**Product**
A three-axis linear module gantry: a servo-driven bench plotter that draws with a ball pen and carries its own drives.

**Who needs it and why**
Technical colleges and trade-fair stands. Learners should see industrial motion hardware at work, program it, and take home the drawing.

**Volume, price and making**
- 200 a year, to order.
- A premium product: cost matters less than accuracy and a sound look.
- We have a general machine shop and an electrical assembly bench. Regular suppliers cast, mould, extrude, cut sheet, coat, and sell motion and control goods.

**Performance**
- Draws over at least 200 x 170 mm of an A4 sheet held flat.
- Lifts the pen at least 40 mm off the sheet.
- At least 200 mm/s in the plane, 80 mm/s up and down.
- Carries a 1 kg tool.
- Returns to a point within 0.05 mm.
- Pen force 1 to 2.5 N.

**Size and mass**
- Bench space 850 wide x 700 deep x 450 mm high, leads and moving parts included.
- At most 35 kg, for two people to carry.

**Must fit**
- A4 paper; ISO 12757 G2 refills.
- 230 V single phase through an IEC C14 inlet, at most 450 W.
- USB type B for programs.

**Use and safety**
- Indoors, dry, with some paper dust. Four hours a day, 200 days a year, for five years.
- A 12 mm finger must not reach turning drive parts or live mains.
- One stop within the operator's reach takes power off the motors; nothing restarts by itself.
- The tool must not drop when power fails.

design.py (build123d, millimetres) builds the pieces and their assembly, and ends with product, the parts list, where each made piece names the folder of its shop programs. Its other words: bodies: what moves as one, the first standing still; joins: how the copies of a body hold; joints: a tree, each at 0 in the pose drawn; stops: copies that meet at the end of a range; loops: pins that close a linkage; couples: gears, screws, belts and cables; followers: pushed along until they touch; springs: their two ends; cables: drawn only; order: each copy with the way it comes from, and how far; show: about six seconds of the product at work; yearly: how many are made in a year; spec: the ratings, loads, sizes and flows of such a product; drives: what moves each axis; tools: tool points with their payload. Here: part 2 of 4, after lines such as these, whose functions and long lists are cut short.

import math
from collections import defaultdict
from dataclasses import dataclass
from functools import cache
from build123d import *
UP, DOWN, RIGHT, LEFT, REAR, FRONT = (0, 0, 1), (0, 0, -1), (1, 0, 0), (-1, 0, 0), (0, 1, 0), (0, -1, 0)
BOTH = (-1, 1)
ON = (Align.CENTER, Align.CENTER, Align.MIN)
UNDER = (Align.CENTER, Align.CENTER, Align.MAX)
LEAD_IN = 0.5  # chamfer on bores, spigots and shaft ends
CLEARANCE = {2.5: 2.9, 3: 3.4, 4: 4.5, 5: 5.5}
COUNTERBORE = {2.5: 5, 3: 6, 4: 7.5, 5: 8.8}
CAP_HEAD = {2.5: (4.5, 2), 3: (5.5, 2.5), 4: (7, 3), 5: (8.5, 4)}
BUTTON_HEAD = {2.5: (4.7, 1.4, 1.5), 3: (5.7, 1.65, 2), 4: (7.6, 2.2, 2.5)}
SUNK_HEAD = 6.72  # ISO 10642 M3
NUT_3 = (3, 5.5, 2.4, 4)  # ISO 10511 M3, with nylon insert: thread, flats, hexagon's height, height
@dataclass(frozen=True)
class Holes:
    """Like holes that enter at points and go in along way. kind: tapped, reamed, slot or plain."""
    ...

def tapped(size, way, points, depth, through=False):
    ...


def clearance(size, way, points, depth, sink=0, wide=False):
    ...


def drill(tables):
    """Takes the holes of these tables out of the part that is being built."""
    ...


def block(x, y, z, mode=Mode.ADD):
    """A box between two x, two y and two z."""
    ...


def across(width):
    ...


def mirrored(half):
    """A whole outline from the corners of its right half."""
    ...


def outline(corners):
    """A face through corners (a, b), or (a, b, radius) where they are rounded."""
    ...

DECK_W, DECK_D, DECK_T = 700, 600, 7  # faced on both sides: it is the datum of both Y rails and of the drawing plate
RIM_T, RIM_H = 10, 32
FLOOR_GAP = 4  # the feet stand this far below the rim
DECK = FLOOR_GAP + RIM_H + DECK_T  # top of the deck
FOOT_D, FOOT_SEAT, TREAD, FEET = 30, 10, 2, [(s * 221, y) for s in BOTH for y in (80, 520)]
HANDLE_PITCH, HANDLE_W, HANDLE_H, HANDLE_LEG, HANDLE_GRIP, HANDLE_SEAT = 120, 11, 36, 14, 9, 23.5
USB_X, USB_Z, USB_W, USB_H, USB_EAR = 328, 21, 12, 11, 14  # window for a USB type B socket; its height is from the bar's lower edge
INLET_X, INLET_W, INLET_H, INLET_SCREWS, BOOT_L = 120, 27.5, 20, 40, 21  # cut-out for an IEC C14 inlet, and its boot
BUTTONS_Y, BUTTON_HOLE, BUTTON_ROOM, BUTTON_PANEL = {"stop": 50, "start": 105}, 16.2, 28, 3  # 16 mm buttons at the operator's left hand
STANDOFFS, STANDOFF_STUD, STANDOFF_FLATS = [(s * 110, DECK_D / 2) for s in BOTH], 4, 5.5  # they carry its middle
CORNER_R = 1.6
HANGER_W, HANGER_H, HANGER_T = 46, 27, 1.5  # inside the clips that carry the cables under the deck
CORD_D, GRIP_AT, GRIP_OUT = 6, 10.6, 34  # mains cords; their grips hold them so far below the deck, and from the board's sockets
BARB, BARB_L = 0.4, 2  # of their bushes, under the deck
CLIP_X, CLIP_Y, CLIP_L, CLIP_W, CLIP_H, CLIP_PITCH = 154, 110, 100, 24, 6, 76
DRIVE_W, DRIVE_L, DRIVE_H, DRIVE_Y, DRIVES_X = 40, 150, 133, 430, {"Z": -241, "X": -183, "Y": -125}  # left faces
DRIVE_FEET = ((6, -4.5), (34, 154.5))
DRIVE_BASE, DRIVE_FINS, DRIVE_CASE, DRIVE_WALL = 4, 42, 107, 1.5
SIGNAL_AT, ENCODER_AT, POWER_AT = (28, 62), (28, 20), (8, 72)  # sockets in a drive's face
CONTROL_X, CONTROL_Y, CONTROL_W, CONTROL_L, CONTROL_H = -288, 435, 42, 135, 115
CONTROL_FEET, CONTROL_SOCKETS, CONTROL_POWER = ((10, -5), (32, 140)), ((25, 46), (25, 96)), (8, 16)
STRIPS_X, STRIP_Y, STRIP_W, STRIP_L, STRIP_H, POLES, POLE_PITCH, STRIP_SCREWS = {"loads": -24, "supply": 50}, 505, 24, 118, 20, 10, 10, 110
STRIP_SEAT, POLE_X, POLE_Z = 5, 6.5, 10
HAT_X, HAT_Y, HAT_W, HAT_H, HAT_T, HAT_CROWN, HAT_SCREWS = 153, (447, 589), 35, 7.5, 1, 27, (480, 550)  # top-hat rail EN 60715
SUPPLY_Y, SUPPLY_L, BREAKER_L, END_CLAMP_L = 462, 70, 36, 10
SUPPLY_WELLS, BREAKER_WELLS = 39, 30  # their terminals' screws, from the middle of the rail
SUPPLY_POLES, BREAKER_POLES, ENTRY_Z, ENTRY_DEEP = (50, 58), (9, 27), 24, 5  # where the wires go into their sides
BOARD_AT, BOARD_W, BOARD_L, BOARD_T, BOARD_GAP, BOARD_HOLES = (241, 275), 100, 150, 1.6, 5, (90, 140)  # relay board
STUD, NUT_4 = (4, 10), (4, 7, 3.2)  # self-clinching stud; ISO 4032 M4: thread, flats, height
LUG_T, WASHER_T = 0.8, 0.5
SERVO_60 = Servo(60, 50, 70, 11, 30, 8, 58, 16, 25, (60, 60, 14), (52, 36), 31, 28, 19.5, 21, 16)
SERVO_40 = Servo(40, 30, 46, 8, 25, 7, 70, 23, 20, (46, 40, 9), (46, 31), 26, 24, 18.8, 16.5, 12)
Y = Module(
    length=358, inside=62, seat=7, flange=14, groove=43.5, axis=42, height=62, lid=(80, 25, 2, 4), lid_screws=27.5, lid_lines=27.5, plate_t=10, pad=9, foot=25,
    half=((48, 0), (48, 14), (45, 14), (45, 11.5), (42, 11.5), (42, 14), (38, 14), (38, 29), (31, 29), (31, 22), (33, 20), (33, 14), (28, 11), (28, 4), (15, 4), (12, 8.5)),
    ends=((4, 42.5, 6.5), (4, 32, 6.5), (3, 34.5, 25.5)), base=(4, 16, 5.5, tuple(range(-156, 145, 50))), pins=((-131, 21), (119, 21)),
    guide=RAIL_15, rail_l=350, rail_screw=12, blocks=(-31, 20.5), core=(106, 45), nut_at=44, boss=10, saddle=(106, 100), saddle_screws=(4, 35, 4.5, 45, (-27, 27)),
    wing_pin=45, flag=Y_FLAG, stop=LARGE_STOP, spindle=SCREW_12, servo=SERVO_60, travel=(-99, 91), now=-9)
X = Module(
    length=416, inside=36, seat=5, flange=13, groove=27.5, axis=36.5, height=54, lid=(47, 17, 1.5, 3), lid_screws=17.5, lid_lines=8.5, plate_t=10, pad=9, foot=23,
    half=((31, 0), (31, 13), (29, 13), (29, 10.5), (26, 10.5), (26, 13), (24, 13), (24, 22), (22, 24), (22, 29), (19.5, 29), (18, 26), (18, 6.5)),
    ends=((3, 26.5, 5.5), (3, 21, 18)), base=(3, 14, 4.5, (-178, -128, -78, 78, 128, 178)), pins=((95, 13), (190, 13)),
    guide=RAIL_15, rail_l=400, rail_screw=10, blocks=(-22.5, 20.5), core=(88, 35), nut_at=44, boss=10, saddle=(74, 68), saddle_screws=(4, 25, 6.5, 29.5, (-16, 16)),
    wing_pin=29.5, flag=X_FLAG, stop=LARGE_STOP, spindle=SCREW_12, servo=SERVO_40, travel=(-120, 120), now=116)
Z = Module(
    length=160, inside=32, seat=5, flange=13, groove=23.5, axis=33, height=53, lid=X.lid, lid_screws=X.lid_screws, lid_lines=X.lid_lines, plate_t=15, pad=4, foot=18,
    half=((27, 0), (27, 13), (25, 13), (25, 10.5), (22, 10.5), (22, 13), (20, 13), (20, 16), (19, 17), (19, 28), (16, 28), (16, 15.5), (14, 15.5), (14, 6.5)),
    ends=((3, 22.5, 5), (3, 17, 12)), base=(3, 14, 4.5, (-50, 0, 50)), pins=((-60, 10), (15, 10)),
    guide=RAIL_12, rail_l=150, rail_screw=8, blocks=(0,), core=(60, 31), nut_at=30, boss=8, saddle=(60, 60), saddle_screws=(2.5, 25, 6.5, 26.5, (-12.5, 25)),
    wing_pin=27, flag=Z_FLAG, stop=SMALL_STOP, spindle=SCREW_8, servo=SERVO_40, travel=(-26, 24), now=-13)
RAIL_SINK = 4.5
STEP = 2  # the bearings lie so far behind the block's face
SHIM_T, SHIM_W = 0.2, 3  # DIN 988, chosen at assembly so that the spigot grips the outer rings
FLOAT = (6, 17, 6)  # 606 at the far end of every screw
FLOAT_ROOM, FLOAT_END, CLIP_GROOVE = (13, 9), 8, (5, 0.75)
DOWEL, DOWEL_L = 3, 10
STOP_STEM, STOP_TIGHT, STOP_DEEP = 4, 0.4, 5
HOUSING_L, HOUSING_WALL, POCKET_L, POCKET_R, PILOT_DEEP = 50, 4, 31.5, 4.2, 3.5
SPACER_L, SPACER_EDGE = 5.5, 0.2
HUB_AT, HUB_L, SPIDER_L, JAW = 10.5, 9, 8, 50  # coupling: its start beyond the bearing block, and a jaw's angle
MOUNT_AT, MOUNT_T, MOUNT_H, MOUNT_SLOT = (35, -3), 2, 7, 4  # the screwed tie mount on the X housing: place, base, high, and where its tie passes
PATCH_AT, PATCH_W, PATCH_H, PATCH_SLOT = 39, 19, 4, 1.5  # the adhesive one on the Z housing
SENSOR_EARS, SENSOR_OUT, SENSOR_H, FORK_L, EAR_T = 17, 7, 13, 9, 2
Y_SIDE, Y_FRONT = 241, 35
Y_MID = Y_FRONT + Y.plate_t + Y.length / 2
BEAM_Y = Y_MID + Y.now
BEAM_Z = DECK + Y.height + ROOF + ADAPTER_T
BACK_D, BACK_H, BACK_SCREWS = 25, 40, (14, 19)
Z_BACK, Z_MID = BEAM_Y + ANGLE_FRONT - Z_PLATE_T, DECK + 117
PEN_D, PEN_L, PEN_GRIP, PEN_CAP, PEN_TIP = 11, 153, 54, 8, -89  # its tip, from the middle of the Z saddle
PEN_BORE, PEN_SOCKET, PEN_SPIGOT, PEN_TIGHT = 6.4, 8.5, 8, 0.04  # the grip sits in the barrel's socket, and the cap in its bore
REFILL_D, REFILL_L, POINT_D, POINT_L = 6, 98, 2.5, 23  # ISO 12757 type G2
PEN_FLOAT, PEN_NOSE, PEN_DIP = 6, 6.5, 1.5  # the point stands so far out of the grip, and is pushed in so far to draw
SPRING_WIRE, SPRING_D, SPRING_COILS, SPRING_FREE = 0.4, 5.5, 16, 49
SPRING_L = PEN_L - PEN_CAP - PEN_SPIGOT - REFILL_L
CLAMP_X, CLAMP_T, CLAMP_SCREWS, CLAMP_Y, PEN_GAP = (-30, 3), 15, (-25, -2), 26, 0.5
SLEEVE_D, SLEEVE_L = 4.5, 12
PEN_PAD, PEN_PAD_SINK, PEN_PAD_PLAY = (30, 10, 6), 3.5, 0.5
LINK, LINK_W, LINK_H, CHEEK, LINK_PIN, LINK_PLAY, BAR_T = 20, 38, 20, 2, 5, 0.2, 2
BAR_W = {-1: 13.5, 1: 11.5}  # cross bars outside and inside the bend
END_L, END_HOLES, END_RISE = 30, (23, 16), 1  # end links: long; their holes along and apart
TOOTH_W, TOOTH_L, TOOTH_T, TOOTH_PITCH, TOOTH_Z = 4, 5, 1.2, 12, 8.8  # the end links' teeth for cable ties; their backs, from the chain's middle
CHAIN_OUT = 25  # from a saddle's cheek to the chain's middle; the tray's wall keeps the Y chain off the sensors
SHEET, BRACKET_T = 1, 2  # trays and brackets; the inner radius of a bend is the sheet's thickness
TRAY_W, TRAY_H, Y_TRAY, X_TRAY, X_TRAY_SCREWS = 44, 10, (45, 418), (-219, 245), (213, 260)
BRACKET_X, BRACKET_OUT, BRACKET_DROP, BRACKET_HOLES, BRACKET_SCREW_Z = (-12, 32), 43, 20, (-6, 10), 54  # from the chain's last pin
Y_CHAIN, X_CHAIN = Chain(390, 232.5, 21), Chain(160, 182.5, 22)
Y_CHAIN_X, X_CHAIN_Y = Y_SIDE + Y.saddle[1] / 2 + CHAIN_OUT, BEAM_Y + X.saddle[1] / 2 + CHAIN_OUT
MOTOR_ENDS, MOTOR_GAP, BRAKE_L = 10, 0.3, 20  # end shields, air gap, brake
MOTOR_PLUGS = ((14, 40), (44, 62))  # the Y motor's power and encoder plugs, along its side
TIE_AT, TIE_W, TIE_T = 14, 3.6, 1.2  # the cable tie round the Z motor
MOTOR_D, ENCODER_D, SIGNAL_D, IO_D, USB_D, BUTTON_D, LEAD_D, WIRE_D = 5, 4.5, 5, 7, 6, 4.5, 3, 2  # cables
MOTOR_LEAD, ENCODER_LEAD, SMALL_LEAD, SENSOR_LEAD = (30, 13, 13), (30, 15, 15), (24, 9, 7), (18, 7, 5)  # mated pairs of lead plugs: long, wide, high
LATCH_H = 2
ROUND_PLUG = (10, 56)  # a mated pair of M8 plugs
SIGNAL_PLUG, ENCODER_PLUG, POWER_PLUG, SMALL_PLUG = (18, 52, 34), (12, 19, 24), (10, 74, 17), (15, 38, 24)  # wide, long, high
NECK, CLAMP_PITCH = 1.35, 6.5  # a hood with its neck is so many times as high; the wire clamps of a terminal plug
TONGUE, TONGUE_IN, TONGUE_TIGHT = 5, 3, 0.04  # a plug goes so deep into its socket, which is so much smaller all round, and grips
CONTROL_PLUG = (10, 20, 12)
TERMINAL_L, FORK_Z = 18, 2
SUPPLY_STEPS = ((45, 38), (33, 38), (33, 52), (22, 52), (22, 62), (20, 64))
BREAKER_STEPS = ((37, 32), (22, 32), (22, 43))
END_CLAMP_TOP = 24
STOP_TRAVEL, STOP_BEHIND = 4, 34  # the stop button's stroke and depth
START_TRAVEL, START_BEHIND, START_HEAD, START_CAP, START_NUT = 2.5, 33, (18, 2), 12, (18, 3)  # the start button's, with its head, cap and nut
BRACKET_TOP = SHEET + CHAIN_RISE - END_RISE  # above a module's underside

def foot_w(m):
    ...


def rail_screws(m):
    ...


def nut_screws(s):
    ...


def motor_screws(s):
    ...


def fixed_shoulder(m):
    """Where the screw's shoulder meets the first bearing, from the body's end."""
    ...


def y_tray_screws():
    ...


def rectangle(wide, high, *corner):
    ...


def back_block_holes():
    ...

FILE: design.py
@cache
def make_back_block():
    with BuildPart() as part:
        block(across(foot_w(Z)), (0, BACK_D), (0, BACK_H))
        drill(back_block_holes().values())
    return part.part


def pen_clamp_holes():
    """The clamp lies in the Z saddle's frame, with z = 0 on the saddle's face."""
    spots = tuple((x, s * CLAMP_Y, CLAMP_T) for x in CLAMP_SCREWS for s in BOTH)
    return {"saddle": Holes("plain", SLEEVE_D + 0.1, DOWN, spots, CLAMP_T, True, COUNTERBORE[3], CLAMP_T - SLEEVE_L)}


@cache
def make_pen_clamp():
    with BuildPart() as clamp:
        block(CLAMP_X, across(Z.saddle[1]), (0, CLAMP_T))
        with BuildSketch(Plane.YZ):
            SlotOverall(2 * (PEN_D + PEN_GAP), PEN_D, rotation=90)
        extrude(amount=Z.saddle[0], both=True, mode=Mode.SUBTRACT)
        drill(pen_clamp_holes().values())
    return clamp.part


@cache
def make_pen_spring():
    return ring(SPRING_D, SPRING_D - 2 * SPRING_WIRE, (0, SPRING_L))


@cache
def make_pen_button():
    """Turned cap, in place of the stock pen's own; its pin guides the spring and ends the refill's float."""
    with BuildPart() as button:
        with Locations((0, 0, PEN_L - PEN_CAP)):
            Cylinder(PEN_D / 2 - 1.2, PEN_CAP, align=ON)
            Cylinder((PEN_BORE + PEN_TIGHT) / 2, PEN_SPIGOT, align=UNDER)
            Cylinder(2, PEN_SPIGOT + SPRING_L - PEN_FLOAT, align=UNDER)
        fillet(button.edges().sort_by(Axis.Z)[-1], 3.5)
    return button.part


def channel_section(wide, high, thick):
    return mirrored([(wide / 2, 0, 2 * thick), (wide / 2, high), (wide / 2 - thick, high), (wide / 2 - thick, thick, thick)])


def tray(ends, holes):
    """A channel along x with its underside on z = 0."""
    with BuildPart() as part:
        extrude(Plane.YZ.offset(ends[0]) * outline(channel_section(TRAY_W, TRAY_H, SHEET)), ends[1] - ends[0])
        drill(holes.values())
    return part.part


def y_tray_holes():
    return {"deck": clearance(3, DOWN, [(y, Y_CHAIN_X - x, SHEET) for x, y in y_tray_screws()], SHEET)}


def x_tray_holes():
    return {"adapters": clearance(3, DOWN, [(s * X_TRAY_SCREWS[0], X_TRAY_SCREWS[1] - X_CHAIN_Y, SHEET) for s in BOTH], SHEET),
            "chain": clearance(3, DOWN, [(X_CHAIN.start + END_HOLES[0], s * END_HOLES[1] / 2, SHEET) for s in BOTH], SHEET)}


@cache
def make_y_tray():
    return tray(Y_TRAY, y_tray_holes())


@cache
def make_x_tray():
    return tray(X_TRAY, x_tray_holes())


def chain_bracket_holes(side):
    """The bracket's top lies on z = 0 and its leg on y = 0; it stands out to that side."""
    way = (0, -side, 0)
    return {"saddle": clearance(3, way, [(x, side * BRACKET_T, BRACKET_SCREW_Z - BRACKET_TOP) for x in BRACKET_HOLES], BRACKET_T),
            "chain": clearance(3, DOWN, [(END_HOLES[0], side * CHAIN_OUT + s * END_HOLES[1] / 2, 0) for s in BOTH], BRACKET_T)}


def chain_bracket(side):
    t = BRACKET_T
    corners = [(0, -BRACKET_DROP), (t, -BRACKET_DROP), (t, -t, t), (BRACKET_OUT, -t), (BRACKET_OUT, 0), (0, 0, 2 * t)]
    with BuildPart() as bracket:
        extrude(Plane.YZ.offset(BRACKET_X[0]) * outline([(side * c[0], *c[1:]) for c in corners]), BRACKET_X[1] - BRACKET_X[0])
        drill(chain_bracket_holes(side).values())
    return bracket.part


@cache
def make_y_chain_bracket():
    return chain_bracket(-1)


@cache
def make_x_chain_bracket():
    return chain_bracket(1)


@cache
def make_relay_board():
    with BuildPart() as board:
        with BuildSketch():
            Rectangle(BOARD_W, BOARD_L)
            with GridLocations(*BOARD_HOLES, 2, 2):
                Circle(1.6, mode=Mode.SUBTRACT)
        extrude(amount=BOARD_T)
    return board.part


# ---------------------------------------------------------------- Bought pieces: fasteners
def shank(d, length):
    Cylinder(d / 2, length - 0.12 * d, align=UNDER)
    with Locations((0, 0, -length)):
        Cone(0.38 * d, d / 2, 0.12 * d, align=ON)


def socket(top, key, deep):
    with BuildSketch(Plane.XY.offset(top), mode=Mode.PRIVATE) as hexagon:
        RegularPolygon(key / 2, 6, major_radius=False)
    extrude(hexagon.sketch, -deep, mode=Mode.SUBTRACT)


@cache
def make_cap_screw(d, length):
    head, key = CAP_HEAD[d]
    with BuildPart() as screw:
        Cylinder(head / 2, d, align=ON)
        chamfer(screw.edges().sort_by(Axis.Z)[-1], 0.09 * d)
        shank(d, length)
        socket(d, key, 0.55 * d)
    return screw.part


@cache
def make_button_screw(d, length):
    head, high, key = BUTTON_HEAD[d]
    with BuildPart() as screw:
        with BuildSketch(Plane.XZ):
            with BuildLine():
                Polyline((0.2 * head, high), (0, high), (0, 0), (head / 2, 0), (head / 2, 0.15 * high))
                RadiusArc((0.2 * head, high), (head / 2, 0.15 * high), 0.55 * head)
            make_face()
        revolve(axis=Axis.Z)
        shank(d, length)
        socket(high, key, 0.6 * high)
    return screw.part


@cache
def make_sunk_screw(d, length):
    with BuildPart() as screw:
        Cone(d / 2, SUNK_HEAD / 2, (SUNK_HEAD - d) / 2, align=UNDER)
        shank(d, length)
        socket(0, 2, 1.3)
    return screw.part


@cache
def make_dowel():
    with BuildPart() as pin:
        Cylinder(DOWEL / 2, DOWEL_L, align=ON)
        chamfer(pin.edges().filter_by(GeomType.CIRCLE), 0.3)
    return pin.part


def hexagon_nut(d, flats, high):
    with BuildPart() as nut:
        with BuildSketch():
            RegularPolygon(flats / 2, 6, major_radius=False)
            Circle(d / 2, mode=Mode.SUBTRACT)
        extrude(amount=high)
    return nut.part


@cache
def make_earth_nut():
    return hexagon_nut(*NUT_4)


@cache
def make_stud():
    with BuildPart() as stud:
        Cylinder(STUD[0] / 2, STUD[1], align=ON)
        chamfer(stud.edges().sort_by(Axis.Z)[-1], 0.45)
    return stud.part


@cache
def make_standoff():
    """Hangs from z = 0 by its stud."""
    with BuildPart() as post:
        with BuildSketch():
            RegularPolygon(STANDOFF_FLATS / 2, 6, major_radius=False)
        extrude(amount=-RIM_H)
        Cylinder(1.5, STANDOFF_STUD, align=ON)
        with Locations((0, 0, -RIM_H)):
            Cylinder(1.5, 8, align=ON, mode=Mode.SUBTRACT)
    return post.part


@cache
def make_chain_nut():
    d, flats, high, whole = NUT_3
    with BuildPart() as nut:
        add(hexagon_nut(d, flats, high))
        with Locations((0, 0, high)):
            Cone(0.47 * flats, 0.4 * flats, whole - high, align=ON)  # collar with the nylon ring
        Hole(d / 2)
    return nut.part


@cache
def make_lock_nut(s):
    """An M3 set screw in one flat presses a brass slug on the thread."""
    flats, high = s.lock
    with BuildPart() as nut:
        add(hexagon_nut(s.journal, flats, high))
        with BuildSketch(Plane.XZ.offset(flats / 2)):
            with Locations((0, high / 2)):
                Circle(1.6)
                Circle(1.3, mode=Mode.SUBTRACT)
                RegularPolygon(0.75, 6, major_radius=False)
        extrude(amount=-1.2, mode=Mode.SUBTRACT)
    return nut.part


@cache
def make_shim(outside):
    return ring(outside - 0.1, outside - 2 * SHIM_W, (0, SHIM_T))


def tie_tunnel(long, z):
    block(across(long), across(TIE_W + 0.4), (z, z + TIE_T + 0.1), Mode.SUBTRACT)


@cache
def make_tie_mount():
    """The tie passes along x, over the screw's head."""
    with BuildPart() as mount:
        extrude(outline(rectangle(14, 9, 2)), MOUNT_H)
        block(across(7), across(9), (MOUNT_T, MOUNT_H), Mode.SUBTRACT)
        tie_tunnel(14, MOUNT_SLOT)
        Hole(CLEARANCE[3] / 2)
    return mount.part


@cache
def make_tie_patch():
    with BuildPart() as mount:
        extrude(outline(rectangle(PATCH_W, PATCH_W, 1.5)), PATCH_SLOT)
        block(across(8), across(10), (0, PATCH_H))
        tie_tunnel(8, PATCH_SLOT)
    return mount.part


def cable_tie(corners, head):
    """Drawn tight round this outline; head: the middle of the face that its head stands on, and the way that it points."""
    (x, y), angle = head
    with BuildPart() as tie:
        with BuildSketch():
            add(outline(corners))
            offset(amount=TIE_T)
        extrude(amount=TIE_W / 2, both=True)
        with Locations(Pos(x, y) * Rot(0, 0, angle)):
            Box(4, 5, TIE_W + 1, align=(Align.MIN, Align.CENTER, Align.CENTER))
        extrude(outline(corners), TIE_W, both=True, mode=Mode.SUBTRACT)
    return tie.part


@cache
def make_lead_tie(wide, high):
    """Round cables that lie side by side."""
    return cable_tie(rectangle(wide + 0.2, high + 0.2, 0.4 * high), ((0, high / 2 + 0.1), 90))


@cache
def make_patch_tie():
    """y rises from the mount's underside."""
    low, top = PATCH_SLOT + TIE_T + 0.05, PATCH_H + MOTOR_D + 0.1
    return cable_tie(mirrored([(4.6, low, 0.3), (4.6, top, 2)]), ((0, top), 90))


@cache
def make_bundle_tie():
    """Round the head's four pairs of plugs; x points to the rear, and y rises from the mount's underside."""
    _, small_w, small_h = SMALL_LEAD

    def side(s, large):
        """Up over a large pair, and over the small pair that lies on its latch."""
        _, wide, high = large
        top = MOUNT_H + high + LATCH_H + small_h
        return [(s * 7.5, MOUNT_SLOT + TIE_T + 0.05), (s * wide, MOUNT_H), (s * wide, MOUNT_H + high), (s * small_w, top), (s * 0.7 * small_w, top + LATCH_H)]

    rear, front = side(1, ENCODER_LEAD), side(-1, MOTOR_LEAD)
    return cable_tie([*rear, (0.3 * small_w, rear[-1][1]), *reversed(front)], ((ENCODER_LEAD[1], MOUNT_H + ENCODER_LEAD[2] / 2), 0))


@cache
def make_clip():
    """DIN 6799 for a groove of 5; it opens toward +x."""
    with BuildPart() as clip:
        with BuildSketch():
            Circle(5.5)
            Circle(CLIP_GROOVE[0] / 2, mode=Mode.SUBTRACT)
            Polygon((0, 2.05), (0, -2.05), (2.5, -2.05), (6, -3), (6, 3), (2.5, 2.05), align=None, mode=Mode.SUBTRACT)
        extrude(amount=0.7)
    return clip.part


def ring(outside, inside, z):
    with BuildPart() as part:
        with Locations((0, 0, z[0])):
            Cylinder(outside / 2, z[1] - z[0], align=ON)
            Cylinder(inside / 2, z[1] - z[0], align=ON, mode=Mode.SUBTRACT)
    return part.part


@cache
def make_board_spacer():
    return ring(6, 3.2, (0, BOARD_GAP))


@cache
def make_sleeve():
    return ring(SLEEVE_D, 3.2, (0, SLEEVE_L))


@cache
def make_stop(size):
    with BuildPart() as stop:
        Cylinder(size.d / 2, size.long, align=ON)
        fillet(stop.edges().sort_by(Axis.Z)[-1], 1)
        Cylinder((STOP_STEM + STOP_TIGHT) / 2, STOP_DEEP - 0.5, align=UNDER)
    return stop.part


@cache
def make_bush(d):
    """Slit, so that it goes round cables whose plugs have passed the bare hole."""
    with BuildPart() as bush:
        Cylinder(d / 2 - 0.1, DECK_T, align=UNDER)
        Cylinder(d / 2 + 0.8, 1, align=ON)
        with Locations((0, 0, -DECK_T)):
            Cone(d / 2 - 0.5, d / 2 + BARB, BARB_L, align=UNDER)
        Hole(d / 2 - 1.2)
        with PolarLocations(d / 2, 6):  # slits between the fingers
            block(across(4), across(2), (-DECK_T - BARB_L, -1), Mode.SUBTRACT)
        block((0, d), across(0.4), (-1, 1), Mode.SUBTRACT)
    return bush.part


@cache
def make_cable_clip():
    """Hangs from its adhesive pad on z = 0; cables pass along x, and go in by the slit at the bottom."""
    with BuildPart() as clip:
        with BuildSketch(Plane.YZ):
            with Locations((0, -HANGER_H / 2 - HANGER_T)):
                RectangleRounded(HANGER_W + 2 * HANGER_T, HANGER_H + 2 * HANGER_T, 2 * HANGER_T)
                RectangleRounded(HANGER_W, HANGER_H, HANGER_T, mode=Mode.SUBTRACT)
        extrude(amount=2.5, both=True)
        block(across(12), across(HANGER_W - 6), (-HANGER_T, 0))
        block(across(12), across(1), (-HANGER_H - 2 * HANGER_T, -HANGER_H), Mode.SUBTRACT)
    return clip.part


@cache
def make_cord_grip():
    """Hangs from its adhesive pad on z = 0; its strap is drawn tight round a cord that passes along y."""
    with BuildPart() as grip:
        block(across(14), across(12), (-1.5, 0))
        block(across(4), across(TIE_W), (-GRIP_AT, 0))
        with Locations(Plane((0, 0, -GRIP_AT), z_dir=REAR)):
            Cylinder(CORD_D / 2 + TIE_T, TIE_W)
            Cylinder(CORD_D / 2, TIE_W, mode=Mode.SUBTRACT)
    return grip.part


@cache
def make_foot():
    high = FLOOR_GAP + RIM_H
    with BuildPart() as foot:
        with Locations((0, 0, TREAD)):
            Cone(FOOT_D / 2 - 2, FOOT_D / 2, high - TREAD, align=ON)
        with Locations(Plane((0, 0, 0), z_dir=DOWN)):
            CounterBoreHole(CLEARANCE[5] / 2, 6, high - FOOT_SEAT)
    return foot.part


@cache
def make_foot_tread():
    return ring(FOOT_D - 4, 12, (0, TREAD))


@cache
def make_handle():
    end = (HANDLE_PITCH + HANDLE_LEG) / 2
    with BuildPart() as handle:
        extrude(Plane.YZ * outline(mirrored([(end - HANDLE_LEG, HANDLE_H - HANDLE_GRIP, 6), (end - HANDLE_LEG, 0), (end, 0), (end, HANDLE_H, 14)])), HANDLE_W / 2, both=True)
        fillet([e for f in handle.faces().filter_by(Axis.X) for e in f.edges() if e.center().Z > 0.1], 1)
        drill([clearance(5, DOWN, [(0, s * HANDLE_PITCH / 2, HANDLE_H) for s in BOTH], HANDLE_H, HANDLE_H - HANDLE_SEAT)])
    return handle.part


# ---------------------------------------------------------------- Bought pieces: guides, screws, bearings, couplings
def rail_section(g, play):
    w, n, h = g.width / 2 + play, g.waist / 2 + play, g.high
    return Plane.YZ * outline(mirrored([(w, -play), (w, 0.45 * h), (n, 0.58 * h), (n, 0.68 * h), (w, 0.8 * h), (w, 0.95 * h + play), (w - 0.05 * h, h + play)]))


@cache
def make_rail(m):
    with BuildPart() as rail:
        extrude(rail_section(m.guide, 0), m.rail_l / 2, both=True)
        drill([Holes("plain", 3.5, DOWN, tuple((x, 0, m.guide.high) for x in rail_screws(m)), m.guide.high, True, 6, RAIL_SINK)])
    return rail.part


@cache
def make_guide_block(g):
    with BuildPart() as part:
        block(across(g.steel_l), across(g.block_w), (g.gap, g.top))
        chamfer(part.edges().filter_by(Axis.X).group_by(Axis.Z)[-1], 0.3)
        block(across(g.block_l), across(g.block_w - 1), (g.gap, g.top - 0.6))  # end caps with their wipers
        extrude(rail_section(g, 0.15), g.block_l, both=True, mode=Mode.SUBTRACT)
        with Locations((0, 0, g.top)):
            with GridLocations(*g.holes, 2, 2):
                Cylinder(1.5, g.deep, align=UNDER, mode=Mode.SUBTRACT)
    return part.part


def thread_l(m):
    return m.length + fixed_shoulder(m)


def journal_ends(m):
    """From the screw's shoulder: start and end of the lock nut's thread, and the end under the coupling."""
    face = m.plate_t - fixed_shoulder(m)
    return face - STEP + SPACER_L - 1.5, face + HUB_AT - 0.5, face + HUB_AT + HUB_L - 1


@cache
def make_ball_screw(m):
    """Along z, from its shoulder at the fixed bearings."""
    s, long = m.spindle, thread_l(m)
    _, threaded, end = journal_ends(m)
    with BuildPart() as screw:
        Cylinder(s.d / 2, long, align=UNDER)
        Cylinder(s.journal / 2, threaded, align=ON)
        Cylinder(s.end / 2, end, align=ON)
        Cylinder(FLOAT[0] / 2, long + FLOAT_END, align=UNDER)
        ends = screw.edges().filter_by(GeomType.CIRCLE).sort_by(Axis.Z)
        chamfer([ends[0], ends[-1]], LEAD_IN)
        add(ring(FLOAT[0] + 1, CLIP_GROOVE[0], (-long - FLOAT[2] - CLIP_GROOVE[1], -long - FLOAT[2])), mode=Mode.SUBTRACT)
    return screw.part


@cache
def make_ball_nut(s):
    """Its flange stands on z = 0, and its body hangs below."""
    with BuildPart() as nut:
        with BuildSketch():
            Circle(s.flange_d / 2)
            Rectangle(s.flats, s.flange_d, mode=Mode.INTERSECT)
            with Locations(*[(b, a) for a, b in nut_screws(s)], *[(0, side * s.circle / 2) for side in BOTH] * s.spare):
                Circle(CLEARANCE[s.bolts[0]] / 2, mode=Mode.SUBTRACT)
        extrude(amount=s.flange_t)
        Cylinder(s.nut_d / 2 - 0.01, s.nut_l - s.flange_t, align=UNDER)
        chamfer(nut.edges().sort_by(Axis.Z)[0], LEAD_IN)
        Hole(s.d / 2 + 0.2)
    return nut.part


def race(bore_d, outside):
    return bore_d + 0.32 * (outside - bore_d)


@cache
def make_inner_ring(bore_d, outside, wide):
    return ring(race(bore_d, outside), bore_d, (0, wide))


@cache
def make_outer_ring(bore_d, outside, wide):
    """With its balls and shields."""
    with BuildPart() as part:
        add(ring(outside, outside - 0.3 * (outside - bore_d), (0, wide)))
        add(ring(outside - 1, race(bore_d, outside) + 0.1, (0.3, wide - 0.3)))
    return part.part


def sectors(inner, outer, angle, middles):
    with BuildSketch(mode=Mode.PRIVATE) as sketch:
        for a in middles:
            Polygon((0, 0), *[(2 * outer * math.cos(math.radians(a + s * angle / 2)), 2 * outer * math.sin(math.radians(a + s * angle / 2))) for s in BOTH], align=None)
        Circle(outer, mode=Mode.INTERSECT)
        Circle(inner, mode=Mode.SUBTRACT)
    return sketch.sketch


def hub_screw(s):
    """Seat of a hub's clamp screw, which crosses the slit along +x."""
    return -3, (s.coupling + s.shaft) / 4, HUB_L / 2


@cache
def make_hub(s, bore_d):
    x, y, z = hub_screw(s)
    with BuildPart() as hub:
        add(ring(s.coupling, bore_d, (0, HUB_L)))
        extrude(Plane.XY.offset(HUB_L) * sectors(s.shaft / 2 + 2, s.coupling / 2, JAW, (45, 225)), SPIDER_L - 0.5)
        block(across(1), (0, s.coupling), (0, HUB_L), Mode.SUBTRACT)
        drill([clearance(2.5, RIGHT, [(-s.coupling / 2, y, z)], s.coupling / 2, s.coupling / 2 + x), tapped(2.5, RIGHT, [(0, y, z)], s.coupling / 2, True)])
    return hub.part


@cache
def make_spider(s):
    with BuildPart() as spider:
        add(ring(s.shaft + 4, s.shaft + 0.6, (0, SPIDER_L)))
        extrude(sectors(s.shaft / 2 + 1, s.coupling / 2 - 0.2, 90 - JAW, (0, 90, 180, 270)), SPIDER_L)
    return spider.part


# ---------------------------------------------------------------- Bought pieces: servo motors, along z from the flange's face
def stator_d(s):
    return 0.78 * s.frame


def octagon(side, corner):
    return mirrored([(side / 2 - corner, -side / 2), (side / 2, corner - side / 2), (side / 2, side / 2 - corner), (side / 2 - corner, side / 2)])


@cache
def make_motor_case(s):
    body, notch = s.frame - 2, s.circle / math.sqrt(8) - 3.7
    with BuildPart() as case:
        extrude(outline(octagon(s.frame, 1.5)), s.flange_t)
        extrude(outline(octagon(body, 1)), s.body_l - 5)
        with BuildSketch(Plane.XY.offset(s.flange_t)):  # channels along the corners, for the flange's screws
            with GridLocations(2 * notch + 12, 2 * notch + 12, 2, 2):
                RectangleRounded(12, 12, 3)
        extrude(amount=s.body_l - s.flange_t - 14, mode=Mode.SUBTRACT)
        extrude(Plane.XY.offset(s.body_l - 5) * outline(octagon(s.frame - 1, 1.5)), 5)
        with BuildSketch():
            with Locations(*motor_screws(s)):
                Circle(CLEARANCE[4] / 2)
        extrude(amount=s.body_l, mode=Mode.SUBTRACT)
        Cylinder(s.pilot / 2 - 0.01, PILOT_DEEP - 0.5, align=UNDER)
        with Locations((0, 0, MOTOR_ENDS)):
            Cylinder(stator_d(s) / 2, s.body_l - 2 * MOTOR_ENDS, align=ON, mode=Mode.SUBTRACT)
        Hole(s.shaft / 2 + 0.05)
    return case.part


def windings(s, brake):
    return MOTOR_ENDS + 2, s.body_l - MOTOR_ENDS - 2 - brake * BRAKE_L


@cache
def make_stator(s, brake):
    """Laminations with twelve wound teeth."""
    z = windings(s, brake)
    with BuildPart() as stator:
        add(ring(stator_d(s), 0.87 * stator_d(s), z))
        extrude(Plane.XY.offset(z[0]) * sectors(0.23 * s.frame + MOTOR_GAP, 0.45 * stator_d(s), 24, range(0, 360, 30)), z[1] - z[0])
    return stator.part


@cache
def make_brake():
    end = SERVO_40.body_l - MOTOR_ENDS
    return ring(stator_d(SERVO_40), SERVO_40.shaft + 1, (end - BRAKE_L, end))


@cache
def make_rotor(s, brake):
    z = windings(s, brake)
    with BuildPart() as rotor:
        with Locations((0, 0, -s.shaft_l)):
            Cylinder(s.shaft / 2, s.shaft_l + s.body_l + 5, align=ON)
        chamfer(rotor.edges().sort_by(Axis.Z)[0], LEAD_IN)
        with Locations((0, 0, z[0])):
            Cylinder(0.23 * s.frame, z[1] - z[0], align=ON)  # magnets
        with Locations((0, 0, s.body_l + 5)):
            Cylinder(11, 1, align=ON)  # code disc
    return rotor.part


@cache
def make_encoder(s):
    """The black cap; its lead leaves toward +y."""
    side, end = s.frame - 2, s.body_l + s.cap_l
    with BuildPart() as cap:
        extrude(Plane.XY.offset(s.body_l) * outline(octagon(side, 0.21 * side)), s.cap_l - 1.5)
        chamfer(cap.faces().sort_by(Axis.Z)[-1].edges(), 1.2)
        with Locations((0, 0, end - 1.5)):
            Cone(0.4 * side, 0.33 * side, 1.5, align=ON)
        if s is SERVO_40:
            extrude(Plane.YZ * outline([(10, s.body_l + 4), (21, s.body_l + 4), (25, end - 10), (21, end), (10, end)]), 10, both=True)
        with Locations(*[(a * 0.35 * side, b * 0.35 * side, end - 3) for a in BOTH for b in BOTH]):
            Cylinder(1.8, 2.6, align=ON)  # heads of the cap's screws
        with Locations(*[(a, b, s.body_l) for a, b in motor_screws(s)]):  # lugs at its foot; the key for the flange's screws passes through them
            Cylinder(3.2, 3, align=ON)
            Cylinder(CLEARANCE[4] / 2, 3, align=ON, mode=Mode.SUBTRACT)
        with Locations((0, 0, s.body_l)):
            Cylinder(14, s.cap_l - 4, align=ON, mode=Mode.SUBTRACT)
    return cap.part


@cache
def make_motor_plugs():
    side = SERVO_60.frame / 2 - 1
    with BuildPart() as plugs:
        block((-11, 11), (side + 0.5, side + 4), (MOTOR_PLUGS[0][0], MOTOR_PLUGS[1][1]))
        block((-11, 11), (side, side + 15), MOTOR_PLUGS[0])
        block((-13, 7), (side + 0.5, side + 12), MOTOR_PLUGS[1])
        chamfer(plugs.faces().filter_by(Axis.Y).sort_by(Axis.Y)[-1].edges(), 2.5)
    return plugs.part


@cache
def make_motor_tie():
    """Round the Z motor and the two leads that lie on its side at +x."""
    half = SERVO_40.frame / 2 - 1
    out = half + MOTOR_D + 0.2
    return cable_tie([(-half, -half, 5), (half, -half, 5), (out, -1, 3), (out, 7, 3), (half, half, 5), (-half, half, 5)], ((-half, 9), 180))


@cache
def make_lead_plug(size, bore_d):
    """A mated pair of keyed nylon plugs with their latch, along x."""
    long, wide, high = size
    with BuildPart() as plug:
        Box(0.55 * long, wide, high)
        Box(long, 0.85 * wide, 0.85 * high)
        block((-long / 3, long / 5), across(0.4 * wide), (0.3 * high, high / 2 + LATCH_H))
        with Locations(Plane.YZ):
            Hole(bore_d / 2)
    return plug.part


@cache
def make_round_plug():
    """Along x; each half passes a small cable bush."""
    d, long = ROUND_PLUG
    with BuildPart() as plug:
        with Locations(Plane.YZ):
            Cylinder(d / 2 - 1, long)
            Cylinder(d / 2, long / 3)  # coupling nut
            Hole(ENCODER_D / 2)
    return plug.part


@cache
def make_sensor():
    """Slot sensor: its ears lie along x on z = 0, and the flag passes on the side of -y."""
    with BuildPart() as sensor:
        with BuildSketch():
            SlotOverall(SENSOR_EARS + 6, 6)
            with GridLocations(SENSOR_EARS, 0, 2, 1):
                Circle(CLEARANCE[2.5] / 2, mode=Mode.SUBTRACT)
        extrude(amount=EAR_T)
        block(across(FORK_L), (-SENSOR_OUT - 3.5, 3), (0, SENSOR_H))
        chamfer(sensor.faces().sort_by(Axis.Z)[-1].edges(), 1)
        block(across(FORK_L), (-SENSOR_OUT - 1.5, 1.5 - SENSOR_OUT), (5, SENSOR_H), Mode.SUBTRACT)
    return sensor.part


# ---------------------------------------------------------------- Bought pieces: cable chain, along x from a link's hole to its pin
def cheek(outer):
    """A side plate. Its horns meet the neighbour's when the chain is straight and when it is fully bent."""
    half, eye = LINK_H / 2, LINK_H / 2 - 0.5
    with BuildSketch(mode=Mode.PRIVATE) as plate:
        Circle(eye)
        Polygon((0, -half), (LINK - 0.8, -half), (LINK - 0.8, 0), (0.6 * LINK, half), (0, half), align=None)
        with Locations((LINK, 0)):
            Circle(eye + 0.3, mode=Mode.SUBTRACT)
        if outer:
            Circle((LINK_PIN + LINK_PLAY) / 2, mode=Mode.SUBTRACT)
    return plate.sketch if outer else Pos(LINK, 0) * Rot(0, 180, 0) * plate.sketch


def link_sides(outer=True, inner=True):
    edge = LINK_W / 2
    for s in BOTH:
        if outer:
            extrude(Plane.XZ.offset(s * edge) * cheek(True), CHEEK, dir=(0, s, 0))
        if inner:
            extrude(Plane.XZ.offset(s * (edge - CHEEK - LINK_PLAY)) * cheek(False), CHEEK, dir=(0, s, 0))
            with Locations(Plane((LINK, s * (edge - CHEEK - 1), 0), z_dir=(0, s, 0))):
                Cylinder(LINK_PIN / 2, CHEEK + 1, align=ON)

@cache
def make_link():
    with BuildPart() as link:
        link_sides()
        for s in BOTH:
            bar = (s * LINK_H / 2, s * (LINK_H / 2 - BAR_T))
            block((LINK / 2 - BAR_W[s] / 2, LINK / 2 + BAR_W[s] / 2), across(LINK_W - 4 * CHEEK - 4 * LINK_PLAY), bar)
            block((LINK / 2 - 1.5, LINK / 2 + 1.5), across(LINK_W - 1), bar)
    return link.part


def end_link(first):
    """first: the end with the pins, whose floor lies on the outside of the bend."""
    s = -1 if first else 1
    side = LINK_W / 2 - (CHEEK + LINK_PLAY) * first
    floor = (-LINK_H / 2, BAR_T - LINK_H / 2) if first else (LINK_H / 2 + END_RISE - BAR_T, LINK_H / 2 + END_RISE)
    with BuildPart() as end:
        for k in BOTH:
            with BuildSketch(Plane.XZ.offset(k * side)):
                Circle(LINK_H / 2 - 0.5)
                with Locations((s * (END_L + 2) / 2, floor[not first] - s * 5)):
                    Rectangle(END_L - 2, 10)
                if not first:
                    Circle((LINK_PIN + LINK_PLAY) / 2, mode=Mode.SUBTRACT)
            extrude(amount=CHEEK, dir=(0, k, 0))
            if first:
                with Locations(Plane((0, k * (side - 1), 0), z_dir=(0, k, 0))):
                    Cylinder(LINK_PIN / 2, CHEEK + LINK_PLAY + 1, align=ON)
        block((s * 11, s * END_L), across(2 * side), floor)
        with GridLocations(0, TOOTH_PITCH, 1, 3):
            block((s * (END_L - 2), s * END_L), across(TOOTH_W), (s * LINK_H / 2, s * (TOOTH_Z - TOOTH_T)))
            block((s * END_L, s * (END_L + TOOTH_L)), across(TOOTH_W), (s * TOOTH_Z, s * (TOOTH_Z - TOOTH_T)))
        with Locations(*[(s * END_HOLES[0], k * END_HOLES[1] / 2, floor[0]) for k in BOTH]):
            Cylinder(CLEARANCE[3] / 2, BAR_T, align=ON, mode=Mode.SUBTRACT)
    return end.part


@cache
def make_first_link():
    return end_link(True)


@cache
def make_last_link():
    return end_link(False)


@cache
def make_chain_tie(reach):
    """Cable tie round an end link's teeth and the cables; y rises from the chain's middle, away from the teeth."""
    half = TOOTH_PITCH + TOOTH_W / 2
    with BuildPart() as tie:
        extrude(outline(mirrored([(half + TIE_T, -TOOTH_Z - TIE_T, TIE_T), (half + TIE_T, TOOTH_T - TOOTH_Z), (half - 3 + TIE_T, reach + TIE_T, 3 + TIE_T)])), TIE_W / 2, both=True)
        block(across(5), (reach, reach + 4), across(TIE_W + 1))
        extrude(outline(mirrored([(half, -TOOTH_Z), (half, TOOTH_T - TOOTH_Z), (half - 3, reach, 3)])), TIE_W, both=True, mode=Mode.SUBTRACT)
    return tie.part


# ---------------------------------------------------------------- Bought pieces: pen and paper clip
@cache
def make_pen_grip():
    """Along z from the ball."""
    with BuildPart() as grip:
        with BuildSketch(Plane.XZ):
            with BuildLine():
                Polyline((2, PEN_NOSE), (0, PEN_NOSE), (0, PEN_GRIP), (PEN_D / 2, PEN_GRIP), (PEN_D / 2 + 0.4, 24))
                RadiusArc((PEN_D / 2 + 0.4, 24), (2, PEN_NOSE), 50)
            make_face()
            with Locations(*[(PEN_D / 2 + 0.5, z) for z in range(26, PEN_GRIP - 2, 5)]):
                Circle(0.7, mode=Mode.SUBTRACT)
        revolve(axis=Axis.Z)
        with Locations((0, 0, PEN_GRIP)):
            Cylinder((PEN_SOCKET + PEN_TIGHT) / 2, PEN_SPIGOT, align=ON)
        with Locations((0, 0, POINT_L)):  # the refill's shoulder rests on this step
            Cylinder(PEN_BORE / 2, PEN_GRIP, align=ON, mode=Mode.SUBTRACT)
        Hole(POINT_D / 2 + 0.03)
    return grip.part


@cache
def make_pen_barrel():
    with BuildPart() as barrel:
        with BuildSketch(Plane.XZ):
            Polygon((PEN_BORE / 2, PEN_GRIP), (PEN_D / 2, PEN_GRIP), (PEN_D / 2, PEN_L - 42), (PEN_D / 2 - 1.2, PEN_L - PEN_CAP), (PEN_BORE / 2, PEN_L - PEN_CAP), align=None)
        revolve(axis=Axis.Z)
        with Locations((0, 0, PEN_GRIP)):
            Cylinder(PEN_SOCKET / 2, PEN_SPIGOT, align=ON, mode=Mode.SUBTRACT)
        for s in BOTH:
            extrude(Plane.YZ * outline([(s * 4, PEN_L - 30), (s * 6.8, PEN_L - 26, 1.5), (s * 6.4, PEN_L - 18, 1.5), (s * 4, PEN_L - 15)]), 1.5, both=True)
    return barrel.part


@cache
def make_refill():
    with BuildPart() as refill:
        with BuildSketch(Plane.XZ):
            Polygon((0, 0), (0.4, 0), (POINT_D / 2, 3), (POINT_D / 2, POINT_L), (REFILL_D / 2, POINT_L), (REFILL_D / 2, REFILL_L), (0, REFILL_L), align=None)
        revolve(axis=Axis.Z)
    return refill.part


@cache
def make_pen_pad():
    with BuildPart() as pad:
        Box(*PEN_PAD, align=ON)
    return pad.part


@cache
def make_paper_clip():
    """Low wire clip, along y, under a sloping hood; its wire presses the paper on the side of -x."""
    wire, reach, back, top = 1, -CLIP_W / 2 - 2, CLIP_W / 2 + 4, CLIP_H + 2
    with BuildPart() as clip:
        extrude(Plane.XZ * outline([(-CLIP_W / 2, 0), (back, 0), (back, top, 3.5), (back - 9, top, 8), (-CLIP_W / 2, 4, 1.5)]), CLIP_L / 2 - 3, both=True)
        block((back - 5, back - 3), across(16), (top - 1.5, top), Mode.SUBTRACT)  # slot for the spring's leg
        with BuildLine() as bail:
            half = [(CLIP_W / 2, CLIP_L / 2 - 6, 4.5), (CLIP_W / 2, CLIP_L / 2, 4.5), (reach, CLIP_L / 2, 2), (reach, 18, 2), (reach, 10, 7)]
            FilletPolyline(*half, *[(x, -y, z) for x, y, z in reversed(half)], radius=2.5)
        with BuildSketch(Plane(bail.line @ 0, z_dir=bail.line % 0)):
            Circle(wire)
        sweep()
        for s in BOTH:
            block((reach - 2.5, reach + 10), (s * (CLIP_L / 2 - 9), s * (CLIP_L / 2 + 2.5)), (0, 1.5))  # corner pads
        drill([clearance(3, DOWN, [(0, s * CLIP_PITCH / 2, top) for s in BOTH], top, CLIP_H)])
    return clip.part


# ---------------------------------------------------------------- Bought pieces: electrical units
def unit_feet(feet, long):
    """Mounting ears at both ends of a unit."""
    for x, y in feet:
        block((x - 6, x + 6), (y - 4.5, 0) if y < 0 else (long, y + 4.5), (0, DRIVE_BASE))
    drill([clearance(4, DOWN, [(x, y, DRIVE_BASE) for x, y in feet], DRIVE_BASE)])


def plug_socket(at, plug, top):
    with Locations((*at, top)):
        Box(plug[0] - TONGUE_IN, plug[1] - TONGUE_IN, TONGUE, align=UNDER, mode=Mode.SUBTRACT)


@cache
def make_drive_sink():
    with BuildPart() as sink:
        block((0, DRIVE_W), (0, DRIVE_L), (0, DRIVE_BASE))
        block((DRIVE_W / 2, DRIVE_W / 2 + 4), (0, DRIVE_L), (0, DRIVE_FINS))
        for z in range(DRIVE_FINS, DRIVE_BASE + 4, -5):
            block((DRIVE_W / 2, DRIVE_W), (0, DRIVE_L), (z - 2, z))
        unit_feet(DRIVE_FEET, DRIVE_L)
        block((12, 18), (-2, 0), (0, 100))  # earth bar with two pairs of screws
        with Locations(*[Plane((15, -2, z), z_dir=FRONT) for z in (45, 55, 85, 95)]):
            Cylinder(3, 2.5, align=ON)
    return sink.part


@cache
def make_drive_case():
    w = DRIVE_WALL
    section = [(0, DRIVE_BASE), (DRIVE_W / 2, DRIVE_BASE), (DRIVE_W / 2, DRIVE_FINS), (DRIVE_W, DRIVE_FINS), (DRIVE_W, DRIVE_CASE), (0, DRIVE_CASE)]
    with BuildPart() as case:
        extrude(Plane.XZ * outline(section), -DRIVE_L)
        block((w, DRIVE_W / 2 - w), (w, DRIVE_L - w), (DRIVE_BASE, DRIVE_CASE), Mode.SUBTRACT)
        block((w, DRIVE_W - w), (w, DRIVE_L - w), (DRIVE_FINS + w, DRIVE_CASE), Mode.SUBTRACT)
        for z in range(DRIVE_FINS + 8, DRIVE_CASE - 15, 8):  # vents in both ends
            block((3, 10), (0, DRIVE_L), (z, z + 2.5), Mode.SUBTRACT)
        with Locations(Plane((DRIVE_W, DRIVE_L - 5, DRIVE_FINS + 8), z_dir=RIGHT)):
            Cone(2.5, 1.8, 1, align=ON)  # head of the case's screw
    return case.part


@cache
def make_drive_face():
    w = DRIVE_WALL
    with BuildPart() as face:
        block((0, DRIVE_W), (0, DRIVE_L), (DRIVE_CASE, DRIVE_H))
        block((w, DRIVE_W - w), (w, DRIVE_L - w), (DRIVE_CASE, DRIVE_H - TONGUE - w), Mode.SUBTRACT)
        block((0, DRIVE_W), (DRIVE_L - 28, DRIVE_L), (DRIVE_H - 5, DRIVE_H), Mode.SUBTRACT)
        for at, plug in ((SIGNAL_AT, SIGNAL_PLUG), (ENCODER_AT, ENCODER_PLUG), (POWER_AT, POWER_PLUG)):
            plug_socket(at, plug, DRIVE_H)
    return face.part


@cache
def make_drive_display():
    with BuildPart() as flap:
        block((0, DRIVE_W), (DRIVE_L - 28, DRIVE_L), (DRIVE_H - 5, DRIVE_H + 2))
        chamfer(flap.faces().sort_by(Axis.Z)[-1].edges(), 1)
        block((5, DRIVE_W - 5), (DRIVE_L - 16, DRIVE_L - 5), (DRIVE_H + 1.3, DRIVE_H + 2), Mode.SUBTRACT)
    return flap.part


@cache
def make_drive_boards():
    """Power board with its bus capacitors and bridge, and the control board that is plugged on it."""
    w, top = DRIVE_WALL, DRIVE_H - TONGUE - DRIVE_WALL
    with BuildPart() as boards:
        block((4, 5.6), (w, DRIVE_L - w), (DRIVE_BASE, top))
        block((5.6, DRIVE_W / 2 - w), (50, 100), (10, 36))
        with Locations(*[Plane((5.6, y, 62), z_dir=RIGHT) for y in (30, 58)]):
            Cylinder(11, 24, align=ON)
        block((5.6, 33), (110, 135), (90, 95))
        block((33, 34.6), (w, DRIVE_L - w), (DRIVE_FINS + 8, top))
        block((31.5, 33), (75, 95), (85, 105))
    return boards.part


@cache
def make_plug(size, neck):
    wide, long, high = size
    with BuildPart() as plug:
        if neck:
            extrude(Plane.YZ * outline(mirrored([(long / 2, 0), (long / 2, 0.6 * high), (0.22 * long, high)])), wide / 2, both=True)
            with Locations((0, 0, high)):
                Cone(neck / 2, neck / 2 - 1, (NECK - 1) * high, align=ON)
            with Locations(*[(0, s * 0.4 * long, 0.5 * high) for s in BOTH]):
                Cylinder(wide / 7, 0.45 * high, align=ON)  # jack screws
            with Locations(*[Plane((wide / 2, s * 0.25 * long, 0.5 * high), z_dir=RIGHT) for s in BOTH]):
                Cylinder(wide / 8, 1, align=UNDER, mode=Mode.SUBTRACT)  # the hood's screws
        else:
            Box(wide, long, high, align=ON)
            with Locations((0, 0, high)):
                with GridLocations(0, CLAMP_PITCH, 1, int(long // CLAMP_PITCH)):
                    Cylinder(1.8, 5, align=UNDER, mode=Mode.SUBTRACT)
        Box(wide - TONGUE_IN + TONGUE_TIGHT, long - TONGUE_IN + TONGUE_TIGHT, TONGUE, align=UNDER)
    return plug.part


@cache
def make_controller():
    with BuildPart() as unit:
        block((0, CONTROL_W), (0, CONTROL_L), (0, CONTROL_H))
        block((1, CONTROL_W - 1), (1, CONTROL_L - 1), (DRIVE_BASE, CONTROL_H - TONGUE - 1), Mode.SUBTRACT)
        for z in range(25, CONTROL_H - 12, 7):
            block((14, 34), (0, CONTROL_L), (z, z + 3), Mode.SUBTRACT)
        unit_feet(CONTROL_FEET, CONTROL_L)
        for at in CONTROL_SOCKETS:
            plug_socket(at, SMALL_PLUG, CONTROL_H)
        plug_socket(CONTROL_POWER, CONTROL_PLUG, CONTROL_H)
    return unit.part


@cache
def make_controller_board():
    with BuildPart() as board:
        block((6, 7.6), (1, CONTROL_L - 1), (DRIVE_BASE, CONTROL_H - TONGUE - 1))
        block((7.6, 10), (50, 78), (45, 73))
        block((7.6, 32), (25, 115), (CONTROL_H - 18, CONTROL_H - TONGUE - 1))
    return board.part


def poles():
    return [(i - (POLES - 1) / 2) * POLE_PITCH for i in range(POLES)]


@cache
def make_strip():
    with BuildPart() as strip:
        block(across(STRIP_W), across(STRIP_L), (0, STRIP_H))
        for y in poles():
            block(across(STRIP_W), (y - 4.3, y + 4.3), (POLE_Z, STRIP_H), Mode.SUBTRACT)
        with Locations(*[(s * POLE_X, y, POLE_Z + 0.8) for s in BOTH for y in poles()]):
            Cylinder(3.4, 3, align=ON)  # terminal screws
            Cylinder(1.5, 0.8, align=UNDER)
        drill([clearance(3, DOWN, [(0, s * STRIP_SCREWS / 2, STRIP_H) for s in BOTH], STRIP_H, STRIP_H - STRIP_SEAT)])
    return strip.part


@cache
def make_strip_cover():
    with BuildPart() as cover:
        block(across(STRIP_W - 6), across(STRIP_L - 2), (STRIP_H, STRIP_H + 1))
        block(across(8), across(STRIP_SCREWS - 12), (STRIP_H, STRIP_H + 1.6))
        with Locations(*[(0, s * STRIP_SCREWS / 2, STRIP_H) for s in BOTH]):
            Cylinder(COUNTERBORE[3] / 2 + 0.01, 4, align=UNDER)
    return cover.part


@cache
def make_fork_terminal():
    """Crimp fork, along x from the screw that holds it."""
    with BuildPart() as fork:
        with BuildSketch():
            with Locations((2.5, 0)):
                Rectangle(11, 6)
            with Locations((-2, 0)):
                SlotOverall(7.2, 3.2, mode=Mode.SUBTRACT)
        extrude(amount=0.8)
        with Locations(Plane((6.5, 0, FORK_Z), z_dir=RIGHT)):
            Cone(2, 2.5, TERMINAL_L - 6.5, align=ON)
    return fork.part


@cache
def make_hat_rail():
    half = [(HAT_CROWN / 2, 0), (HAT_CROWN / 2, HAT_H - HAT_T), (HAT_W / 2, HAT_H - HAT_T), (HAT_W / 2, HAT_H), (HAT_CROWN / 2 - HAT_T, HAT_H), (HAT_CROWN / 2 - HAT_T, HAT_T)]
    with BuildPart() as rail:
        extrude(Plane.XZ.offset(-HAT_Y[0]) * outline(mirrored(half)), HAT_Y[0] - HAT_Y[1])
        drill([clearance(4, DOWN, [(0, y, HAT_T) for y in HAT_SCREWS], HAT_T)])
    return rail.part


def on_hat_rail(half, long):
    """A unit of this half outline, from y = 0 on, with claws under the rail's lips."""
    claw = [(HAT_W / 2 + 0.05, HAT_H), (HAT_W / 2 + 0.05, HAT_H - HAT_T), (HAT_W / 2 - 1.5, HAT_H - HAT_T), (HAT_W / 2 - 1.5, HAT_H - 3.5)]
    extrude(Plane.XZ * outline(mirrored([*claw, (half[0][0], HAT_H - 3.5), *half])), -long)


def entries(half, places):
    """Where wires go into both sides of a unit."""
    drill([Holes("plain", 4, (-s, 0, 0), tuple((s * half, y, ENTRY_Z) for y in places), ENTRY_DEEP) for s in BOTH])


@cache
def make_supply():
    with BuildPart() as unit:
        on_hat_rail(SUPPLY_STEPS, SUPPLY_L)
        for s in BOTH:  # terminal wells, with the wires' ways below them
            block((s * (SUPPLY_WELLS - 4), s * (SUPPLY_WELLS + 4)), (8, SUPPLY_L - 8), (32, 38), Mode.SUBTRACT)
            for y in range(10, SUPPLY_L - 8, 6):
                block((s * 24, s * 31), (y, y + 2), (50, 52), Mode.SUBTRACT)
        entries(SUPPLY_STEPS[0][0], [SUPPLY_L - y for y in SUPPLY_POLES] + list(SUPPLY_POLES))
    return unit.part


@cache
def make_breaker():
    with BuildPart() as unit:
        on_hat_rail(BREAKER_STEPS, BREAKER_L)
        with Locations((0, BREAKER_L / 2, BREAKER_STEPS[0][1])):
            with GridLocations(2 * BREAKER_WELLS, BREAKER_L / 2, 2, 2):
                Cylinder(4, 6, align=UNDER, mode=Mode.SUBTRACT)
        extrude(Plane.XZ.offset(-3) * outline([(-11, 43), (-3, 43), (-8, 53), (-13, 51)]), 6 - BREAKER_L)  # lever
        entries(BREAKER_STEPS[0][0], BREAKER_POLES)
    return unit.part


@cache
def make_end_clamp():
    with BuildPart() as clamp:
        on_hat_rail(((23, 12), (10, 13), (8, END_CLAMP_TOP)), END_CLAMP_L)
        with Locations((0, END_CLAMP_L / 2, END_CLAMP_TOP)):
            Hole(2)
    return clamp.part


@cache
def make_inlet():
    """IEC C14; its flange's back lies on z = 0, and the cord comes from +z."""
    with BuildPart() as inlet:
        with BuildSketch():
            RectangleRounded(31, 24, 2)
            SlotOverall(50, 10)
        extrude(amount=3)
        with BuildSketch():
            RectangleRounded(INLET_W - 0.4, INLET_H - 0.4, 2.3)
        extrude(amount=-16)
        extrude(Plane.XY.offset(3) * outline(mirrored([(12.3, -8.3), (12.3, 3.3), (7.3, 8.3)])), -16.5, mode=Mode.SUBTRACT)
        with Locations((-7, -2, -14), (7, -2, -14), (0, 2, -14)):
            Box(2, 4, 15.5, align=ON)
            Box(0.8, 4.8, 10, align=UNDER)
        with Locations(*[(s * INLET_SCREWS / 2, 0, 3) for s in BOTH]):
            CounterSinkHole(CLEARANCE[3] / 2, SUNK_HEAD / 2, counter_sink_angle=90)
    return inlet.part


@cache
def make_inlet_boot():
    """Stretched over the inlet's back, in the inlet's frame; the wires leave by a slot."""
    wide, high = INLET_W - 1.8, INLET_H - 1.4
    with BuildPart() as boot:
        extrude(Plane.XY.offset(-RIM_T) * outline(rectangle(wide + 4, high + 4, 4)), -BOOT_L)
        extrude(Plane.XY.offset(-RIM_T) * outline(rectangle(wide, high, 2.1)), 1 - BOOT_L, mode=Mode.SUBTRACT)
        extrude(Plane.XY.offset(-RIM_T) * outline(rectangle(20, 8, 1)), -BOOT_L, mode=Mode.SUBTRACT)
    return boot.part


@cache
def make_usb_socket():
    """Type B; its flange lies on the bar's inner face at z = 0, and its mouth looks to -z."""
    with BuildPart() as part:
        with BuildSketch():
            RectangleRounded(USB_W - 0.2, USB_H - 0.2, CORNER_R)
        extrude(amount=1 - RIM_T)
        block((-USB_EAR - 5, 8), across(15), (0, 3))
        block((-8, 8), across(15), (0, 22))
        extrude(Plane.XY.offset(1 - RIM_T) * outline(mirrored([(4.2, -3.9), (4.2, 2.4), (2.7, 3.9)])), 8, mode=Mode.SUBTRACT)
        drill([clearance(3, DOWN, [(-USB_EAR, 0, 3)], 3)])
    return part.part


@cache
def make_stop_button_body():
    with BuildPart() as body:
        Cylinder(10, 5, align=ON)
        Cylinder(8, STOP_BEHIND - 6, align=UNDER)
        with Locations((0, 0, 6 - STOP_BEHIND)):
            with GridLocations(8, 8, 2, 2):
                Box(2.8, 0.5, 6, align=UNDER)
        with Locations((0, 0, 5)):
            Cylinder(6.7, STOP_TRAVEL + 4, align=UNDER, mode=Mode.SUBTRACT)
    return body.part


@cache
def make_stop_button_head():
    with BuildPart() as head:
        with Locations((0, 0, 9)):
            Cylinder(15, 11, align=ON)
        fillet(head.edges().sort_by(Axis.Z)[-1], 6)
        with Locations((0, 0, 1)):
            Cylinder(6.55, 9, align=ON)
    return head.part


@cache
def make_stop_button_nut():
    with BuildPart() as nut:
        add(ring(20, 16, (-BUTTON_PANEL - 4, -BUTTON_PANEL)))
        with PolarLocations(10, 12):
            Hole(1)
    return nut.part


@cache
def make_start_button_body():
    d, high = START_HEAD
    with BuildPart() as body:
        Cylinder(d / 2, high, align=ON)
        chamfer(body.edges().sort_by(Axis.Z)[-1], 0.8)
        Cylinder(8, 15, align=UNDER)
        Cylinder(7, START_BEHIND - 7, align=UNDER)
        with Locations((0, 0, 7 - START_BEHIND)):
            with GridLocations(7, 7, 2, 2):
                Box(2.8, 0.5, 7, align=UNDER)
        with Locations((0, 0, high)):
            Cylinder(START_CAP / 2 + 0.1, 2 * START_TRAVEL, align=UNDER, mode=Mode.SUBTRACT)
    return body.part


@cache
def make_start_button_cap():
    with BuildPart() as cap:
        with Locations((0, 0, START_HEAD[1] - START_TRAVEL)):
            Cylinder(START_CAP / 2, START_TRAVEL + 0.3, align=ON)
        fillet(cap.edges().sort_by(Axis.Z)[-1], 0.25)
    return cap.part


@cache
def make_start_button_nut():
    return hexagon_nut(16, *START_NUT)


@cache
def make_earth_lug():
    with BuildPart() as lug:
        add(ring(8.5, 4.3, (0, LUG_T)))
        block((3, 9), across(4), (0, LUG_T))
        with Locations(Plane((8, 0, 2.2), z_dir=RIGHT)):
            Cylinder(2.2, 10, align=ON)
    return lug.part


@cache
def make_lock_washer():
    """Under an earth lug: its teeth bite through the anodising."""
    with BuildPart() as washer:
        add(ring(8, 4.3, (-WASHER_T, 0)))
        with PolarLocations(4, 8):
            Box(2, 1.2, WASHER_T, align=UNDER, mode=Mode.SUBTRACT)
    return washer.part


# ---------------------------------------------------------------- Where every copy stands, and the order in which it goes in
HERE = Location()
ALONG = Rot(0, 90, 0)  # lays a piece's z along a module's x
Y_RIGHT, Y_LEFT = (Pos(s * Y_SIDE, Y_MID, DECK) * Rot(0, 0, 90) for s in (1, -1))
X_FRAME = Pos(0, BEAM_Y, BEAM_Z)
Z_FRAME = Location(Plane((X.now, Z_BACK, Z_MID), x_dir=UP, z_dir=FRONT))
AXES = {"Y": (Y, Y_RIGHT, "base", "beam"), "X": (X, X_FRAME, "beam", "head"), "Z": (Z, Z_FRAME, "head", "pen")}  # module, place, on, moves
CHAINS = {"Y": (Y_CHAIN, Pos(Y_CHAIN_X, Y_CHAIN.start, DECK + SHEET + LINK_H / 2) * Rot(0, 0, -90)),
          "X": (X_CHAIN, Pos(X_CHAIN.start, X_CHAIN_Y, BEAM_Z + SHEET + LINK_H / 2) * Rot(0, 0, 180))}
STANDARDS = {"Cap screw": "ISO4762", "Button screw": "ISO7380", "Sunk screw": "ISO10642"}

places, bodies, order, joins, joints, loops, couples, drives = defaultdict(list), defaultdict(list), [], [], [], [], [], []
stops, springs = [], []


def point(frame, *at):
    return [round(v, 3) for v in (frame * Pos(*at)).position]


def pointing(frame, way):
    return [round(v, 3) + 0 for v in (frame * Pos(*way)).position - frame.position]


def place(name, body, *spots):
    """Gives a piece new copies on a body, and returns their names."""
    copies = [f"{name}-{len(places[name]) + i + 1}" for i in range(len(spots))]
    places[name] += spots
    bodies[body] += copies
    return copies


def step(copies, way=UP, travel=60, frame=HERE):
    order.append({"put": copies, "from": pointing(frame, way), "travel": travel})
    return copies


def put(name, body, frame, spots=(HERE,), way=UP, travel=60):
    """One step: copies of one piece go to their spots in a frame, and come from way."""
    return step(place(name, body, *[frame * spot for spot in spots]), way, travel, frame)


def tie_on(name, body, spot, *held):
    order.append({"put": place(name, body, spot), "in_place": "tied"})
    join("tie", order[-1]["put"], *held)


def built_aside(name, start, way, travel, frame=HERE):
    """Makes a group of the steps from start on, and puts it in."""
    order[start:] = [{"group": name, "steps": order[start:]}]
    step([f"@{name}"], way, travel, frame)
